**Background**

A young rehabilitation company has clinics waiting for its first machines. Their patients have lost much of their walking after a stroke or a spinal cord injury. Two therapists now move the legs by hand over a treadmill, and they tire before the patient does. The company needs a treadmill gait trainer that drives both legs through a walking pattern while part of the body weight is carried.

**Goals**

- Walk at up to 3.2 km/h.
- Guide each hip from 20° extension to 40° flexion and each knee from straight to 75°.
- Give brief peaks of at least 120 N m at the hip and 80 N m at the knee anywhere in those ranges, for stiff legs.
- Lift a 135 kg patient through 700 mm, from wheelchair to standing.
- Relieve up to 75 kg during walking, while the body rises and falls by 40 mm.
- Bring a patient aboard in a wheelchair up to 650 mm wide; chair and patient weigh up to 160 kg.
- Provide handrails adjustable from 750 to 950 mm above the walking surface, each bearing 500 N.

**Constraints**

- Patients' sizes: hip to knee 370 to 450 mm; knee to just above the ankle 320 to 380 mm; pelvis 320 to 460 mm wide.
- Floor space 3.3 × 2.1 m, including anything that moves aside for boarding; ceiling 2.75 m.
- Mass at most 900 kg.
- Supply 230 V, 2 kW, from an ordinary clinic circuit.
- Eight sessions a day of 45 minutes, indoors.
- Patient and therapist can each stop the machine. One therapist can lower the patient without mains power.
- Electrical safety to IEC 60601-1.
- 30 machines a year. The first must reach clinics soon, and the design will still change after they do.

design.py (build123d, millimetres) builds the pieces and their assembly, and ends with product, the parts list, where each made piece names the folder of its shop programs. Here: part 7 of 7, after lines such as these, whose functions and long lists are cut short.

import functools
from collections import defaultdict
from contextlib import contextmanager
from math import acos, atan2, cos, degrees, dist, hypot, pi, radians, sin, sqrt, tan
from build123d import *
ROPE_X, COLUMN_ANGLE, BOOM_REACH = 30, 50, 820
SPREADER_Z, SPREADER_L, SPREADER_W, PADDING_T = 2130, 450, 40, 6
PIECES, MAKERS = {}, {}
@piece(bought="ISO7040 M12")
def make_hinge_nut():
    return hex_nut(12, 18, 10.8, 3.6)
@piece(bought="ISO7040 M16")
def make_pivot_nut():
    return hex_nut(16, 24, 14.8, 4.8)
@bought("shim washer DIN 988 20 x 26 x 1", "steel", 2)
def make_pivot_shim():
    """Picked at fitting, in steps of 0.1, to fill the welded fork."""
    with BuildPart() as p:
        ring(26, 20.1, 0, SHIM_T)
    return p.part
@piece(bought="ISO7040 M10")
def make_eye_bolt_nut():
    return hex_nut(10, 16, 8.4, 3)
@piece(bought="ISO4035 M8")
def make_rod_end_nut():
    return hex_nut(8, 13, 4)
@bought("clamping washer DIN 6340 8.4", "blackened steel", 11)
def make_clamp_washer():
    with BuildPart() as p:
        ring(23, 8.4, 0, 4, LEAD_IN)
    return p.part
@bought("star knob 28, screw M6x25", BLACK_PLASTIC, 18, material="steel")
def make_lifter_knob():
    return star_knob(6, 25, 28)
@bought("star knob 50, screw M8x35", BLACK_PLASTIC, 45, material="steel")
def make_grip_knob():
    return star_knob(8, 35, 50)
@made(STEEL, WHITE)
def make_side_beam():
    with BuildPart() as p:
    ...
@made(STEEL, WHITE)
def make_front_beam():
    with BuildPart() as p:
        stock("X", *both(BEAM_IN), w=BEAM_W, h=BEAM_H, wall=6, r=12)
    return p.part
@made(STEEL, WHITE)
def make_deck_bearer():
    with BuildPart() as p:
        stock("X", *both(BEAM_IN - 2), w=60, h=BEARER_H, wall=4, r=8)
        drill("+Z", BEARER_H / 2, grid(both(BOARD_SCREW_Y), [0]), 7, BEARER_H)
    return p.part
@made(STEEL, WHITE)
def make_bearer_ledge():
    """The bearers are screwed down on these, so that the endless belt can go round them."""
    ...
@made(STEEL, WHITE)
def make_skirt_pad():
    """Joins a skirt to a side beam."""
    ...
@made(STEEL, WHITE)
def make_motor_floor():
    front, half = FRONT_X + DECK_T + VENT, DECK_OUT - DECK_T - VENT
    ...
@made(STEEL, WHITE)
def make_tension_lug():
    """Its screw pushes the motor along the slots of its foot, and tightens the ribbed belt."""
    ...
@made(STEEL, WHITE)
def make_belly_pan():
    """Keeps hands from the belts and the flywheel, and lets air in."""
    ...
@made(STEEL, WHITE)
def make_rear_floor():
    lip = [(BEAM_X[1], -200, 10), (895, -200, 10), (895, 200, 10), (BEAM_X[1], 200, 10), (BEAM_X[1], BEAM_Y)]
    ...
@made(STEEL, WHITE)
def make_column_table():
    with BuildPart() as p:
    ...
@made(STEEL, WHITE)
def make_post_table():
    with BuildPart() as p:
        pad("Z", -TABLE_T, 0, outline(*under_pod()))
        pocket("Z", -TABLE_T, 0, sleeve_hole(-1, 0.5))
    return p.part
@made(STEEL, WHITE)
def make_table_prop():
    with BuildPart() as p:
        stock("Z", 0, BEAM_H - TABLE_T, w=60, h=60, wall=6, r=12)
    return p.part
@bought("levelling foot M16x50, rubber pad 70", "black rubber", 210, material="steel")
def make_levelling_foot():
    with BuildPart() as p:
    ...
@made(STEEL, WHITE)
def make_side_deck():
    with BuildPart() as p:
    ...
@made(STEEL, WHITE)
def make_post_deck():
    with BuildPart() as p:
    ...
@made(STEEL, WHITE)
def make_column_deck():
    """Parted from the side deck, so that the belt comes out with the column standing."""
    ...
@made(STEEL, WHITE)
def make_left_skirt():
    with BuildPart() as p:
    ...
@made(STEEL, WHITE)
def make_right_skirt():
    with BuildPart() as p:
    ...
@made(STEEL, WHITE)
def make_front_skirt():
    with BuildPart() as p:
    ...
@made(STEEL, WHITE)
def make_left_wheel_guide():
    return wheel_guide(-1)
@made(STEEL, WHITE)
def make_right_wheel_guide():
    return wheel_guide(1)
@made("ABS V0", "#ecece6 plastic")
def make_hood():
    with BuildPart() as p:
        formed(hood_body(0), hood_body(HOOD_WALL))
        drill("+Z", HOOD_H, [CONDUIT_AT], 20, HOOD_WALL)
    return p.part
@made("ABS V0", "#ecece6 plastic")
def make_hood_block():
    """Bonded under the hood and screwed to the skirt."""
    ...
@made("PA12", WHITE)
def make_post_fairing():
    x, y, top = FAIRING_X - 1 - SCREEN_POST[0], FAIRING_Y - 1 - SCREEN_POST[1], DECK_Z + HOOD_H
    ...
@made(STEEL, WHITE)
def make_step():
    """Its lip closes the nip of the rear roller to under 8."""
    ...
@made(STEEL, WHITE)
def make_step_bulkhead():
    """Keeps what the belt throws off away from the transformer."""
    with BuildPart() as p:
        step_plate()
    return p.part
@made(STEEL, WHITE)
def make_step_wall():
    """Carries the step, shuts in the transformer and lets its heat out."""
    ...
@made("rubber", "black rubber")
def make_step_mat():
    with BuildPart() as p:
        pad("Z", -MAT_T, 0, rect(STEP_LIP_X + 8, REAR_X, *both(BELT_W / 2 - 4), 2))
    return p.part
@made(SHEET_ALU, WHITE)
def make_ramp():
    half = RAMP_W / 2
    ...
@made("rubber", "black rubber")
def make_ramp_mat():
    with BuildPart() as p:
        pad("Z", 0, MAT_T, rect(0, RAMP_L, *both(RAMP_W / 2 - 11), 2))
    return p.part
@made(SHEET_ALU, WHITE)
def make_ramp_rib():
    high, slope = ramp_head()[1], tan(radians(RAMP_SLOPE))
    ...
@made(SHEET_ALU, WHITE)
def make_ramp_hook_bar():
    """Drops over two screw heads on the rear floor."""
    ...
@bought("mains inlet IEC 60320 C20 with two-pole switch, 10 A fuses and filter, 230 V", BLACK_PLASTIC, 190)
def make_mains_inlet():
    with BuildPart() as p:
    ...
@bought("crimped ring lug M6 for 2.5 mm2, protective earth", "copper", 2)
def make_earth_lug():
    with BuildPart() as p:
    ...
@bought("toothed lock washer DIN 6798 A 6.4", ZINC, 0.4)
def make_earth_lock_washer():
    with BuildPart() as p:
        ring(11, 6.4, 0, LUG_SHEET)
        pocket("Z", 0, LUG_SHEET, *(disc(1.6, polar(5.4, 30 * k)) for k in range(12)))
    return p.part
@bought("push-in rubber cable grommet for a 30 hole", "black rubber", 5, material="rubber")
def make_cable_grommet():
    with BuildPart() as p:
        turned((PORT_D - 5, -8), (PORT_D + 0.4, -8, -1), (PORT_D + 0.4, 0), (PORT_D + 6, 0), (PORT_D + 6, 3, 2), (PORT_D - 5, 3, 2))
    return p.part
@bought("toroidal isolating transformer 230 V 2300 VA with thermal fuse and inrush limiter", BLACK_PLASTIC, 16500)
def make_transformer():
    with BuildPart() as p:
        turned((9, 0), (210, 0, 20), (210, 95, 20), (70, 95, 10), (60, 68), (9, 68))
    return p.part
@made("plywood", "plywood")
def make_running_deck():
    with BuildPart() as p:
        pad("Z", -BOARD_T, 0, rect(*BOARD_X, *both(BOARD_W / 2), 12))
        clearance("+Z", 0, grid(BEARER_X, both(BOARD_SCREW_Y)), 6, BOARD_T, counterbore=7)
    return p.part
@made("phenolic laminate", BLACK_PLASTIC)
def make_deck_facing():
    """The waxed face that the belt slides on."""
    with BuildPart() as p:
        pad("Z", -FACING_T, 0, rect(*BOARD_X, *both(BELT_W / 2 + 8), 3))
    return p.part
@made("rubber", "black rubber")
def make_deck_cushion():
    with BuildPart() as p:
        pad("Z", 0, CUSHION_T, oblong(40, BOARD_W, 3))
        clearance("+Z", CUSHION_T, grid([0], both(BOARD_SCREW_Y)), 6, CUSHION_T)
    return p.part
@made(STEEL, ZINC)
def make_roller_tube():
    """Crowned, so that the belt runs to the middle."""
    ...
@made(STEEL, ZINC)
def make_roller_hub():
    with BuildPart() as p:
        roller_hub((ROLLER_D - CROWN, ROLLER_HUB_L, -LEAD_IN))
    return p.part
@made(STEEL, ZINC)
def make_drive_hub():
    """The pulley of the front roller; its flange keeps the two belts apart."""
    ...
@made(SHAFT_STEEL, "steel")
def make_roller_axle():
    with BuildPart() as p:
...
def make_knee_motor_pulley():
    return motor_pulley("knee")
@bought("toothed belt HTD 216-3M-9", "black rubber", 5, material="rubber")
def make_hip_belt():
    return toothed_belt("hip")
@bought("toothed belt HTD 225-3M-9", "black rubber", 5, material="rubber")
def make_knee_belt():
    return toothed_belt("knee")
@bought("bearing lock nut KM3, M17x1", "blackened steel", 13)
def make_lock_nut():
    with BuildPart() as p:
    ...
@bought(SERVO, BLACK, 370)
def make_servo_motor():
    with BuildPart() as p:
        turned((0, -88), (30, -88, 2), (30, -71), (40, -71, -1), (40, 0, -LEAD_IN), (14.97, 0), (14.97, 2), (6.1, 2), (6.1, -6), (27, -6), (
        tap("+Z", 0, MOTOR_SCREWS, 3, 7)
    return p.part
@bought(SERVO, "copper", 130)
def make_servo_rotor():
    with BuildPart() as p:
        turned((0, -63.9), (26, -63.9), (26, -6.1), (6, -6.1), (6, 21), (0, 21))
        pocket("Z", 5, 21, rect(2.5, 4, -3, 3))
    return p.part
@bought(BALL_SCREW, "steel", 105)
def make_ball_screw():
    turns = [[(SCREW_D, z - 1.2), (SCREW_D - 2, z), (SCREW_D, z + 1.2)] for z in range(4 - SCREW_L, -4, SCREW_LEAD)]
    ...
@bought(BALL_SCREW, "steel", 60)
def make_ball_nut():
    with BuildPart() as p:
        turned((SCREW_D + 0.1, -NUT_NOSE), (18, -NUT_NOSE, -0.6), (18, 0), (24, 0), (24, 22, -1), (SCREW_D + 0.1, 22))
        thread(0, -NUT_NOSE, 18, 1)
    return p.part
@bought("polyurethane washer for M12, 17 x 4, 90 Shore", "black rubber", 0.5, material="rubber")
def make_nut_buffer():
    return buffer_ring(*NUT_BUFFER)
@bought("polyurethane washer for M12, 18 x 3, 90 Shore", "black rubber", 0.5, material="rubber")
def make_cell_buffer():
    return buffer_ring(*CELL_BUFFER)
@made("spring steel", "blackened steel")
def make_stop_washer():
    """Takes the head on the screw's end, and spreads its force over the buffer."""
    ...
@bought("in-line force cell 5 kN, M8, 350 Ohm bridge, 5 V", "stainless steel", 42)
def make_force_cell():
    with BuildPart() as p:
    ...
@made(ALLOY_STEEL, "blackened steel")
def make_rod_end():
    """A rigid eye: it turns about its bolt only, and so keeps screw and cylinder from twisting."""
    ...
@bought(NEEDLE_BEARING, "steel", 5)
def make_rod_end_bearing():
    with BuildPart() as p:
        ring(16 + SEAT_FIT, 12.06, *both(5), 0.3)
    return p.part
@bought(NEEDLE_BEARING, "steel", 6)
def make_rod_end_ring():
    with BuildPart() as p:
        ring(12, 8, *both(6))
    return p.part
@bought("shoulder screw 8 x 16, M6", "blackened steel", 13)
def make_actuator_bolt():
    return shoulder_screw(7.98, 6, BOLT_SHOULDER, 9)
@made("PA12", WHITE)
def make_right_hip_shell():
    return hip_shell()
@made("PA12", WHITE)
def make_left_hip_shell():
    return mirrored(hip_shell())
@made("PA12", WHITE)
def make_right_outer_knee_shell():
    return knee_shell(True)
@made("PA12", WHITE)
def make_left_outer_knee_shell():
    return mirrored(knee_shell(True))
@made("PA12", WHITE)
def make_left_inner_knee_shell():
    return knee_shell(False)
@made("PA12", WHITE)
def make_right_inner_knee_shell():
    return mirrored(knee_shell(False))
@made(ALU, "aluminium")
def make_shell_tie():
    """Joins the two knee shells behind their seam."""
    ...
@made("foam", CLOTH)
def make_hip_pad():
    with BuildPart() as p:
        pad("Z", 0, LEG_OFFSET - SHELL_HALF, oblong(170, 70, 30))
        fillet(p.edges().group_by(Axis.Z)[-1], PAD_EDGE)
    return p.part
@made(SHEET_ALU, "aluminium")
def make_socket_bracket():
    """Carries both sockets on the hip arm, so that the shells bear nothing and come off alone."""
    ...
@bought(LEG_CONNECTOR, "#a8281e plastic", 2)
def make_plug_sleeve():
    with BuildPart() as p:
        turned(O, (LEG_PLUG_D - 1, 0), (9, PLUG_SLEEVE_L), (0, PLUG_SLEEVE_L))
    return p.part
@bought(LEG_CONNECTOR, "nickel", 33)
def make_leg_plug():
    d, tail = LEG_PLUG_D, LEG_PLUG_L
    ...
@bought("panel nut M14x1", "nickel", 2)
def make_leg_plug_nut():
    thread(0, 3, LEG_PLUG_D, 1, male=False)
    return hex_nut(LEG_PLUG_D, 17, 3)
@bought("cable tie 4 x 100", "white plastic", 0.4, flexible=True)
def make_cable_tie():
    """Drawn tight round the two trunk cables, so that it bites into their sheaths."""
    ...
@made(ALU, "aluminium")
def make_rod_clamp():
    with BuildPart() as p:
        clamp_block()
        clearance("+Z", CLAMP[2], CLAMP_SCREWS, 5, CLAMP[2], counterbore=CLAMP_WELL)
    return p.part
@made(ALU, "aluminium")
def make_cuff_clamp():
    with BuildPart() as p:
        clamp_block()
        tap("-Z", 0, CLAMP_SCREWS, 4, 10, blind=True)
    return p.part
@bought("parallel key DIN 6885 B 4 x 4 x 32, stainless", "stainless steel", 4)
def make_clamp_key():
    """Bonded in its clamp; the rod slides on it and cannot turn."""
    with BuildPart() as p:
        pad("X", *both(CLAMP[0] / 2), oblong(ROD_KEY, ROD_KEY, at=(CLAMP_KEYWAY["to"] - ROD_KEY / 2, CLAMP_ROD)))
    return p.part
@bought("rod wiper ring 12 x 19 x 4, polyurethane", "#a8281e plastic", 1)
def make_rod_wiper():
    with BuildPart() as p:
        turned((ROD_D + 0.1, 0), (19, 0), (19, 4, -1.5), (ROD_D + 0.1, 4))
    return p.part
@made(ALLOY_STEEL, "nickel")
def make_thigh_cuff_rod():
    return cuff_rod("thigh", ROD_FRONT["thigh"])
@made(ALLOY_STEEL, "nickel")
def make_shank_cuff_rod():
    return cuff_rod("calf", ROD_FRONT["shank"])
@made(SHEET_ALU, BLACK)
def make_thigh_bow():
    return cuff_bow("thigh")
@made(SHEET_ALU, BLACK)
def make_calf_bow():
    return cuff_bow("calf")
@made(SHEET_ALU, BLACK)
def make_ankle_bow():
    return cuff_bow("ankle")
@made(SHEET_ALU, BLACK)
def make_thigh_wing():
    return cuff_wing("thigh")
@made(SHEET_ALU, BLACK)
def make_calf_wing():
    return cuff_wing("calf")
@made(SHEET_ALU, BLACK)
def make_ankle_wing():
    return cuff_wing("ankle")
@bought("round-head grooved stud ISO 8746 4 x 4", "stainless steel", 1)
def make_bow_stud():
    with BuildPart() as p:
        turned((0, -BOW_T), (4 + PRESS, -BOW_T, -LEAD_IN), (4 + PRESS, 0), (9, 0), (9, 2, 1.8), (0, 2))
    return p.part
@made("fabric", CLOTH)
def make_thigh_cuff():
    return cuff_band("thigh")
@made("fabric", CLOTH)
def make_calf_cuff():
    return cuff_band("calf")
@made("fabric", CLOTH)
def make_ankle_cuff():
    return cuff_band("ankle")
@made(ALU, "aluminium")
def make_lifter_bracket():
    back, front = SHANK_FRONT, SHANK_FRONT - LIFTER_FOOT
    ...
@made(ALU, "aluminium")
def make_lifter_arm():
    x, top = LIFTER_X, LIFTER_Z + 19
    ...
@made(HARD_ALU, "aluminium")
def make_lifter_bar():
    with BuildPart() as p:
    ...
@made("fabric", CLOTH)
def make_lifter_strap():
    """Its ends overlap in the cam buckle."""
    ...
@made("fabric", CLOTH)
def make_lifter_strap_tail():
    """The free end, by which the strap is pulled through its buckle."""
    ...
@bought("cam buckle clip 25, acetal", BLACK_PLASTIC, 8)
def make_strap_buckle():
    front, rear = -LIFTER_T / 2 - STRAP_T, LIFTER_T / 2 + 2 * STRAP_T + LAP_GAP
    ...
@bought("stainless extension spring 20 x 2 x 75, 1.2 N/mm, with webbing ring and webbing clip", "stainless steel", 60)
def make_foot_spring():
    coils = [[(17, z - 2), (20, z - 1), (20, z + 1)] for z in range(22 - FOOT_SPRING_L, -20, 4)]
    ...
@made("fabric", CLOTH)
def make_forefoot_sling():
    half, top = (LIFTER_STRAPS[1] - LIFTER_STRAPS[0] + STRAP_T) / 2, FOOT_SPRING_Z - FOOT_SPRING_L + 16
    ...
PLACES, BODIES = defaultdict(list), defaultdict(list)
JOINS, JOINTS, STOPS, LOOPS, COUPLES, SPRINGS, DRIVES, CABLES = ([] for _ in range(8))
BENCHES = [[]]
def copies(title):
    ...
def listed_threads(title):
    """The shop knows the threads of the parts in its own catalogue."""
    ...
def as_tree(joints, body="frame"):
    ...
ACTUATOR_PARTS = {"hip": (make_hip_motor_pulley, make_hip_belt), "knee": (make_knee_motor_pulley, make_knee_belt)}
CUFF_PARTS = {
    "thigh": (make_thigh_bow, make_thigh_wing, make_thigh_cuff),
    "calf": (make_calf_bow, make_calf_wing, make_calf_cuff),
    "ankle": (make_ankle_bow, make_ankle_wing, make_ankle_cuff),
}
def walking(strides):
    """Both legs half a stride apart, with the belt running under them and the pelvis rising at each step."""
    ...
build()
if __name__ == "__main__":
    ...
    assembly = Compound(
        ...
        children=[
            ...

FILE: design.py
            *copies("Step"),  # Step
            *copies("Step bulkhead"),  # Step bulkhead
            *copies("Step wall"),  # Step wall
            *copies("Cap screw M6x16"),  # Cap screw M6x16
            *copies("Step mat"),  # Step mat
            *copies("Side deck"),  # Side deck
            *copies("Left wheel guide"),  # Left wheel guide
            *copies("Right wheel guide"),  # Right wheel guide
            *copies("Button screw M6x10"),  # Button screw M6x10
            *copies("Sunk screw M6x16"),  # Sunk screw M6x16
            *copies("Mains inlet"),  # Mains inlet
            *copies("Button screw M3x10"),  # Button screw M3x10
            *copies("Cap screw M8x12"),  # Cap screw M8x12
            *copies("Ramp"),  # Ramp
            *copies("Ramp rib"),  # Ramp rib
            *copies("Ramp hook bar"),  # Ramp hook bar
            *copies("Ramp mat"),  # Ramp mat
            *copies("Column shell"),  # Column shell
            *copies("Column rung"),  # Column rung
            *copies("Column foot"),  # Column foot
            *copies("Column head"),  # Column head
            *copies("Column jamb"),  # Column jamb
            *copies("Gate lug"),  # Gate lug
            *copies("Latch sector"),  # Latch sector
            *copies("Cap screw M12x40"),  # Cap screw M12x40
            *copies("Stop button"),  # Stop button
            *copies("Stop button nut"),  # Stop button nut
            *copies("Relief backplate"),  # Relief backplate
            *copies("Lower shelf"),  # Lower shelf
            *copies("Upper shelf"),  # Upper shelf
            *copies("Sheave bracket"),  # Sheave bracket
            *copies("Relief guide rod"),  # Relief guide rod
            *copies("Stop sleeve"),  # Stop sleeve
            *copies("Set screw M5x8"),  # Set screw M5x8
            *copies("Lower spring plate"),  # Lower spring plate
            *copies("Spring plate bush"),  # Spring plate bush
            *copies("Upper spring plate"),  # Upper spring plate
            *copies("Spring anchor"),  # Spring anchor
            *copies("Relief spring"),  # Relief spring
            *copies("Preload jack"),  # Preload jack
            *copies("Preload spindle"),  # Preload spindle
            *copies("Preload nut"),  # Preload nut
            *copies("Sunk screw M6x20"),  # Sunk screw M6x20
            *copies("Compensator"),  # Compensator
            *copies("Compensator rod"),  # Compensator rod
            *copies("Relief sensor"),  # Relief sensor
            *copies("Sheave fork"),  # Sheave fork
            *copies("Sheave"),  # Sheave
            *copies("Bearing 4201 outer ring"),  # Bearing 4201 outer ring
            *copies("Bearing 4201 inner ring"),  # Bearing 4201 inner ring
            *copies("Sheave spacer"),  # Sheave spacer
            *copies("Sheave axle"),  # Sheave axle
            *copies("Cap screw M10x55"),  # Cap screw M10x55
            *copies("Winch gear motor"),  # Winch gear motor
            *copies("Winch shaft"),  # Winch shaft
            *copies("Winch worm"),  # Winch worm
            *copies("Winch drum"),  # Winch drum
            *copies("Rope clamp"),  # Rope clamp
            *copies("Cap screw M6x20"),  # Cap screw M6x20
            *copies("Drum washer"),  # Drum washer
            *copies("Rope keeper"),  # Rope keeper
            *copies("Cap screw M8x60"),  # Cap screw M8x60
            *copies("Tray post"),  # Tray post
            *copies("Balance slider"),  # Balance slider
            *copies("Balance rod"),  # Balance rod
            *copies("Balance spring"),  # Balance spring
            *copies("Electronics tray"),  # Electronics tray
            *copies("Drive supply"),  # Drive supply
            *copies("Button screw M4x8"),  # Button screw M4x8
            *copies("Controller"),  # Controller
            *copies("Logic supply"),  # Logic supply
            *copies("Safety relay"),  # Safety relay
            *copies("Servo amplifier"),  # Servo amplifier
            *copies("Gait contactor"),  # Gait contactor
            *copies("Drive buffer"),  # Drive buffer
            *copies("Mains distributor"),  # Mains distributor
            *copies("Lift fuse block"),  # Lift fuse block
            *copies("Screw hook"),  # Screw hook
            *copies("Hand control"),  # Hand control
            *copies("Magnet"),  # Magnet
            *copies("Console"),  # Console
            *copies("Console glass"),  # Console glass
            *copies("Console plate"),  # Console plate
            *copies("Sunk screw M4x12"),  # Sunk screw M4x12
            *copies("Button screw M5x12"),  # Button screw M5x12
            *copies("Crank clip"),  # Crank clip
            *copies("Lowering crank"),  # Lowering crank
            *copies("Boom foot"),  # Boom foot
            *copies("Near spine"),  # Near spine
            *copies("Far spine"),  # Far spine
            *copies("Boom sheave stand"),  # Boom sheave stand
            *copies("Boom floor"),  # Boom floor
            *copies("Boom shell"),  # Boom shell
            *copies("Boom throat"),  # Boom throat
            *copies("Boom nose"),  # Boom nose
            *copies("Boom tie"),  # Boom tie
            *copies("Wing wall"),  # Wing wall
            *copies("Wing floor"),  # Wing floor
            *copies("Wing sheave stand"),  # Wing sheave stand
            *copies("Fairlead"),  # Fairlead
            *copies("Sheave bridge"),  # Sheave bridge
            *copies("Cap screw M10x25"),  # Cap screw M10x25
            *copies("Cap screw M5x16"),  # Cap screw M5x16
            *copies("Sheave stud"),  # Sheave stud
            *copies("Wing lid"),  # Wing lid
            *copies("Boom lid"),  # Boom lid
            *copies("Boom hatch"),  # Boom hatch
            *copies("Rope outlet"),  # Rope outlet
            *copies("Outlet liner"),  # Outlet liner
            *copies("Cap screw M5x12"),  # Cap screw M5x12
            *copies("Column band"),  # Column band
            *copies("Service panel"),  # Service panel
            *copies("Gate stile"),  # Gate stile
            *copies("Stile boss"),  # Stile boss
            *copies("Gate beam"),  # Gate beam
            *copies("Latch block"),  # Latch block
            *copies("Gate knuckle"),  # Gate knuckle
            *copies("Bearing 6004 outer ring"),  # Bearing 6004 outer ring
            *copies("Bearing 6004 inner ring"),  # Bearing 6004 inner ring
            *copies("Gate spacer"),  # Gate spacer
            *copies("Gate pin"),  # Gate pin
            *copies("Pivot nut"),  # Pivot nut
            *copies("Gate drag"),  # Gate drag
            *copies("Blanking plug"),  # Blanking plug
            *copies("Gate buffer"),  # Gate buffer
            *copies("Latch washer"),  # Latch washer
            *copies("Clamp lever M12x32"),  # Clamp lever M12x32
            *copies("Clamp lever M8x32"),  # Clamp lever M8x32
            *copies("Gate plunger body"),  # Gate plunger body
            *copies("Gate plunger pin"),  # Gate plunger pin
            *copies("Latch switch"),  # Latch switch
            *copies("Button screw M4x20"),  # Button screw M4x20
            *copies("Carrier post"),  # Carrier post
            *copies("Carrier plate"),  # Carrier plate
            *copies("Gait fuse block"),  # Gait fuse block
            *copies("Button screw M4x12"),  # Button screw M4x12
            *copies("Trunk socket"),  # Trunk socket
            *copies("Lower link side"),  # Lower link side
            *copies("Link tube"),  # Link tube
            *copies("Link hub"),  # Link hub
            *copies("Link spacer"),  # Link spacer
            *copies("Strut tube"),  # Strut tube
            *copies("Strut rod"),  # Strut rod
            *copies("Strut spacer"),  # Strut spacer
            *copies("Strut pin"),  # Strut pin
            *copies("Rear pivot pin"),  # Rear pivot pin
            *copies("Upper link side"),  # Upper link side
            *copies("Crank tie"),  # Crank tie
            *copies("Strut dowel"),  # Strut dowel
            *copies("Link buffer"),  # Link buffer
            *copies("Buffer sleeve"),  # Buffer sleeve
            *copies("Pull loop"),  # Pull loop
            *copies("Strut lever"),  # Strut lever
            *copies("Cap screw M5x20"),  # Cap screw M5x20
            *copies("Carrier band"),  # Carrier band
            *copies("Left carrier cover"),  # Left carrier cover
            *copies("Cover spacer"),  # Cover spacer
            *copies("Carrier handle"),  # Carrier handle
            *copies("Button screw M6x16"),  # Button screw M6x16
            *copies("Button screw M6x35"),  # Button screw M6x35
            *copies("Right carrier cover"),  # Right carrier cover
            *copies("Cap screw M10x65"),  # Cap screw M10x65
            *copies("Holder plate"),  # Holder plate
            *copies("Holder hub"),  # Holder hub
            *copies("Holder spine"),  # Holder spine
            *copies("Back upright"),  # Back upright
            *copies("Rope pin"),  # Rope pin
            *copies("Holder spacer"),  # Holder spacer
            *copies("Cross plate"),  # Cross plate
            *copies("Cap screw M8x30"),  # Cap screw M8x30
            *copies("Board spacer"),  # Board spacer
            *copies("Sensor board"),  # Sensor board
            *copies("Cap screw M3x12"),  # Cap screw M3x12
            *copies("Junction box"),  # Junction box
            *copies("Trunk connector"),  # Trunk connector
            *copies("Trunk connector nut"),  # Trunk connector nut
            *copies("Drive connector"),  # Drive connector
            *copies("Drive connector nut"),  # Drive connector nut
            *copies("Junction box lid"),  # Junction box lid
            *copies("Cap screw M4x65"),  # Cap screw M4x65
            *copies("Cushion arm"),  # Cushion arm
            *copies("Cushion plate"),  # Cushion plate
            *copies("Sunk screw M5x16"),  # Sunk screw M5x16
            *copies("Pelvis cushion"),  # Pelvis cushion
            *copies("Pelvis buckle"),  # Pelvis buckle
            *copies("Pelvis strap"),  # Pelvis strap
            *copies("Strap bar"),  # Strap bar
            *copies("Button screw M5x10"),  # Button screw M5x10
            *copies("Ball knob"),  # Ball knob
            *copies("Rope guide"),  # Rope guide
            *copies("Back pad sleeve"),  # Back pad sleeve
            *copies("Clamp washer"),  # Clamp washer
            *copies("Back pad rod"),  # Back pad rod
            *copies("Back pad boss"),  # Back pad boss
            *copies("Back pad plate"),  # Back pad plate
            *copies("Back pad"),  # Back pad
            *copies("Clamp lever M6x10"),  # Clamp lever M6x10
            *copies("Hip arm"),  # Hip arm
            *copies("Slide bush"),  # Slide bush
            *copies("Hip dowel"),  # Hip dowel
            *copies("Width nut"),  # Width nut
            *copies("Width screw"),  # Width screw
            *copies("Slide shaft"),  # Slide shaft
            *copies("Slide support"),  # Slide support
            *copies("Set screw M5x12"),  # Set screw M5x12
            *copies("Handwheel"),  # Handwheel
            *copies("Nut pulley"),  # Nut pulley
            *copies("Motor plate"),  # Motor plate
            *copies("Bearing 7003 outer ring"),  # Bearing 7003 outer ring
            *copies("Bearing 7003 inner ring"),  # Bearing 7003 inner ring
            *copies("Lock nut"),  # Lock nut
            *copies("Guide cylinder"),  # Guide cylinder
            *copies("Cap screw M4x35"),  # Cap screw M4x35
            *copies("Servo motor"),  # Servo motor
            *copies("Servo rotor"),  # Servo rotor
            *copies("Hip motor pulley"),  # Hip motor pulley
            *copies("Set screw M3x5"),  # Set screw M3x5
            *copies("Hip belt"),  # Hip belt
            *copies("Belt flange"),  # Belt flange
            *copies("Ball nut"),  # Ball nut
            *copies("Ball screw"),  # Ball screw
            *copies("Nut buffer"),  # Nut buffer
            *copies("Stop washer"),  # Stop washer
            *copies("Cell buffer"),  # Cell buffer
            *copies("Force cell"),  # Force cell
            *copies("Rod end"),  # Rod end
            *copies("Rod end bearing"),  # Rod end bearing
            *copies("Rod end ring"),  # Rod end ring
            *copies("Rod end nut"),  # Rod end nut
            *copies("Actuator bolt"),  # Actuator bolt
            *copies("Thigh bar"),  # Thigh bar
            *copies("Left hip cheek"),  # Left hip cheek
            *copies("Bearing 4202 outer ring"),  # Bearing 4202 outer ring
            *copies("Bearing 4202 inner ring"),  # Bearing 4202 inner ring
            *copies("Right hip cheek"),  # Right hip cheek
            *copies("Hinge pin"),  # Hinge pin
            *copies("Hinge washer"),  # Hinge washer
            *copies("Hinge nut"),  # Hinge nut
            *copies("Sensor bridge"),  # Sensor bridge
            *copies("Angle sensor"),  # Angle sensor
            *copies("Angle sensor shaft"),  # Angle sensor shaft
            *copies("Thigh slide"),  # Thigh slide
            *copies("Thigh slide lid"),  # Thigh slide lid
            *copies("Set screw M4x10"),  # Set screw M4x10
            *copies("Plunger body"),  # Plunger body
            *copies("Plunger pin"),  # Plunger pin
            *copies("Knee stop"),  # Knee stop
            *copies("Knee stop nut"),  # Knee stop nut
            *copies("Shank slide"),  # Shank slide
            *copies("Knee cheek"),  # Knee cheek
            *copies("Knee motor pulley"),  # Knee motor pulley
            *copies("Knee belt"),  # Knee belt
            *copies("Shank bar"),  # Shank bar
            *copies("Ankle bumper"),  # Ankle bumper
            *copies("Shank slide lid"),  # Shank slide lid
            *copies("Rod clamp"),  # Rod clamp
            *copies("Clamp key"),  # Clamp key
            *copies("Rod wiper"),  # Rod wiper
            *copies("Socket bracket"),  # Socket bracket
            *copies("Leg plug"),  # Leg plug
            *copies("Plug sleeve"),  # Plug sleeve
            *copies("Leg plug nut"),  # Leg plug nut
            *copies("Left hip shell"),  # Left hip shell
            *copies("Right hip shell"),  # Right hip shell
            *copies("Button screw M4x16"),  # Button screw M4x16
            *copies("Hip pad"),  # Hip pad
            *copies("Left outer knee shell"),  # Left outer knee shell
            *copies("Shell tie"),  # Shell tie
            *copies("Left inner knee shell"),  # Left inner knee shell
            *copies("Thigh cuff rod"),  # Thigh cuff rod
            *copies("Clamp lever M6x30"),  # Clamp lever M6x30
            *copies("Thigh bow"),  # Thigh bow
            *copies("Thigh wing"),  # Thigh wing
            *copies("Cuff clamp"),  # Cuff clamp
            *copies("Sunk screw M4x16"),  # Sunk screw M4x16
            *copies("Thigh cuff"),  # Thigh cuff
            *copies("Shank cuff rod"),  # Shank cuff rod
            *copies("Calf bow"),  # Calf bow
            *copies("Calf wing"),  # Calf wing
            *copies("Bow stud"),  # Bow stud
            *copies("Calf cuff"),  # Calf cuff
            *copies("Ankle bow"),  # Ankle bow
            *copies("Ankle wing"),  # Ankle wing
            *copies("Ankle cuff"),  # Ankle cuff
            *copies("Lifter bracket"),  # Lifter bracket
            *copies("Cap screw M6x25"),  # Cap screw M6x25
            *copies("Lifter arm"),  # Lifter arm
            *copies("Lifter knob"),  # Lifter knob
            *copies("Lifter bar"),  # Lifter bar
            *copies("Foot spring"),  # Foot spring
            *copies("Strap buckle"),  # Strap buckle
            *copies("Lifter strap"),  # Lifter strap
            *copies("Lifter strap tail"),  # Lifter strap tail
            *copies("Forefoot sling"),  # Forefoot sling
            *copies("Parking strap"),  # Parking strap
            *copies("Width scale"),  # Width scale
            *copies("Right inner knee shell"),  # Right inner knee shell
            *copies("Right outer knee shell"),  # Right outer knee shell
            *copies("Front pivot pin"),  # Front pivot pin
            *copies("Sleeve collar"),  # Sleeve collar
            *copies("Gas spring rod"),  # Gas spring rod
            *copies("Gas spring tube"),  # Gas spring tube
            *copies("Rail hub"),  # Rail hub
            *copies("Rail post"),  # Rail post
            *copies("Rail arm"),  # Rail arm
            *copies("Rail cheek"),  # Rail cheek
            *copies("Grip guide"),  # Grip guide
            *copies("Grip slider"),  # Grip slider
            *copies("Grip"),  # Grip
            *copies("Set screw M8x20"),  # Set screw M8x20
            *copies("Grip plug"),  # Grip plug
            *copies("Grip knob"),  # Grip knob
            *copies("Post guide"),  # Post guide
            *copies("Rail key"),  # Rail key
            *copies("Release button"),  # Release button
            *copies("Set screw M6x16"),  # Set screw M6x16
            *copies("Patient stop"),  # Patient stop
            *copies("Spreader bar"),  # Spreader bar
            *copies("Spreader lug"),  # Spreader lug
            *copies("Spreader plug"),  # Spreader plug
            *copies("Spreader padding"),  # Spreader padding
            *copies("Eye bolt"),  # Eye bolt
            *copies("Eye bolt nut"),  # Eye bolt nut
            *copies("Harness belt"),  # Harness belt
            *copies("Cinch buckle"),  # Cinch buckle
            *copies("Cinch strap"),  # Cinch strap
            *copies("Leg buckle"),  # Leg buckle
            *copies("Leg loop"),  # Leg loop
            *copies("Groin pad"),  # Groin pad
            *copies("Karabiner"),  # Karabiner
            *copies("Hanger strap"),  # Hanger strap
            *copies("Hanger tie"),  # Hanger tie
            *copies("Strap adjuster"),  # Strap adjuster
            *copies("Front harness strap"),  # Front harness strap
            *copies("Rear harness strap"),  # Rear harness strap
            *copies("Screen post"),  # Screen post
            *copies("Set screw M8x12"),  # Set screw M8x12
            *copies("Post fairing"),  # Post fairing
            *copies("Screen collar"),  # Screen collar
            *copies("Hood"),  # Hood
            *copies("Hood block"),  # Hood block
            *copies("Button screw M5x16"),  # Button screw M5x16
            *copies("Screen hub"),  # Screen hub
            *copies("Screen arm"),  # Screen arm
            *copies("Screen knuckle"),  # Screen knuckle
            *copies("Screen bracket"),  # Screen bracket
            *copies("Monitor"),  # Monitor
            *copies("Monitor panel"),  # Monitor panel
            *copies("Eye sleeve"),  # Eye sleeve
            *copies("Cable tie"),  # Cable tie
        ]
    )
    product = {
        "name": "Lokomat Nanos treadmill gait trainer",
        "yearly": 30,

        "pieces": {title: PIECES[title] | listed_threads(title) for title in PLACES},
        "bodies": BODIES,
        "joins": JOINS,
        "joints": as_tree(JOINTS),
        "stops": STOPS,
        "loops": LOOPS,
        "couples": COUPLES,
        "springs": SPRINGS,
        "drives": DRIVES,
        # Rails: 230 V 10 A from the inlet through the isolating transformer to the mains distributor, in 1.5 mm2. Its fused ways feed
        #   the inverter and screen (10 A, 1.5 mm2), the drive supply (6.3 A, 1 mm2) and the logic supply (2 A, 0.75 mm2).
        #   48 V 21 A from the drive supply charges the buffer, which gives 100 A for half a second and burns what the drives feed back.
        #   Lift rail, 25 A in 4 mm2: from the buffer through the first safety relay to the lift fuse block; from there 1.5 mm2 to each
        #   amplifier on the tray: winch 12 A (fuse 15), compensator 9 A (10), preload jack 4 A (5).
        #   Gait rail, 80 A in 10 mm2: from the buffer through the contactor, which the second relay holds, and the gate's power cable
        #   to the gait fuse block; from there 2.5 mm2 and a 20 A fuse to each amplifier in the carrier.
        #   24 V 6 A from the logic supply feeds controller, console, relays, contactor and brake; each sensor board makes 5 V 0.1 A from it.
        # CAN, three lines from the controller: along the amplifiers on the tray; to the inverter; and, with 24 V, by the gate's signal
        #   cable along the four amplifiers in the carrier. One clock sends the set-points of legs and belt.
        # Earth: inlet, column and step have a lead each to a stud on the base; tray, inverter, motor and screen take it by their mains cables,
        #   side decks and service panel by toothed washers. Each cable is drawn as one sheath with all its cores
        # Belt motor and its encoder: inverter, by the cable under the hood; the second relay holds its safe torque off.
        # Winch with brake, encoder and limits; preload jack; compensator: the three amplifiers on the tray, a cable each.
        # Hip and knee motors, 18 A peak, and encoders: the four amplifiers in the carrier, by a lead each to the trunk's socket, the trunk,
        #   a lead from connector to connector in the box, and the leg cable.
        # Force cells and potentiometers: by the motor's plug and leg cable to the sensor board, by the trunk to the two analogue inputs
        #   of their joint's amplifier, and by CAN to the controller. Relief load cell and console: controller, a lead each.
        # Column stop, patient's stop and the hand control's stop key: in series on both relays, a lead each.
        # Latch switch and the controller's watchdog: on the second relay only, which stops legs and belt together;
        #   so the lift works with the gate open. Without power, the crank lowers the patient.
        "cables": CABLES,
        "order": BENCHES[0],
        "show": walking(2),
        "tools": [{"on": "Spreader bar-1", "at": [ROPE_X, 0, SPREADER_Z], "payload_kg": 135}],
        "carries": [{"on": [copy], "newtons": load} for copy, load in (("Running deck-1", 1350), ("Step-1", 1350), ("Ramp-1", 1600), ("Grip-1", 500))],
        "spec": {"grams": 875000, "volts": 230, "watts": 2000},
    }
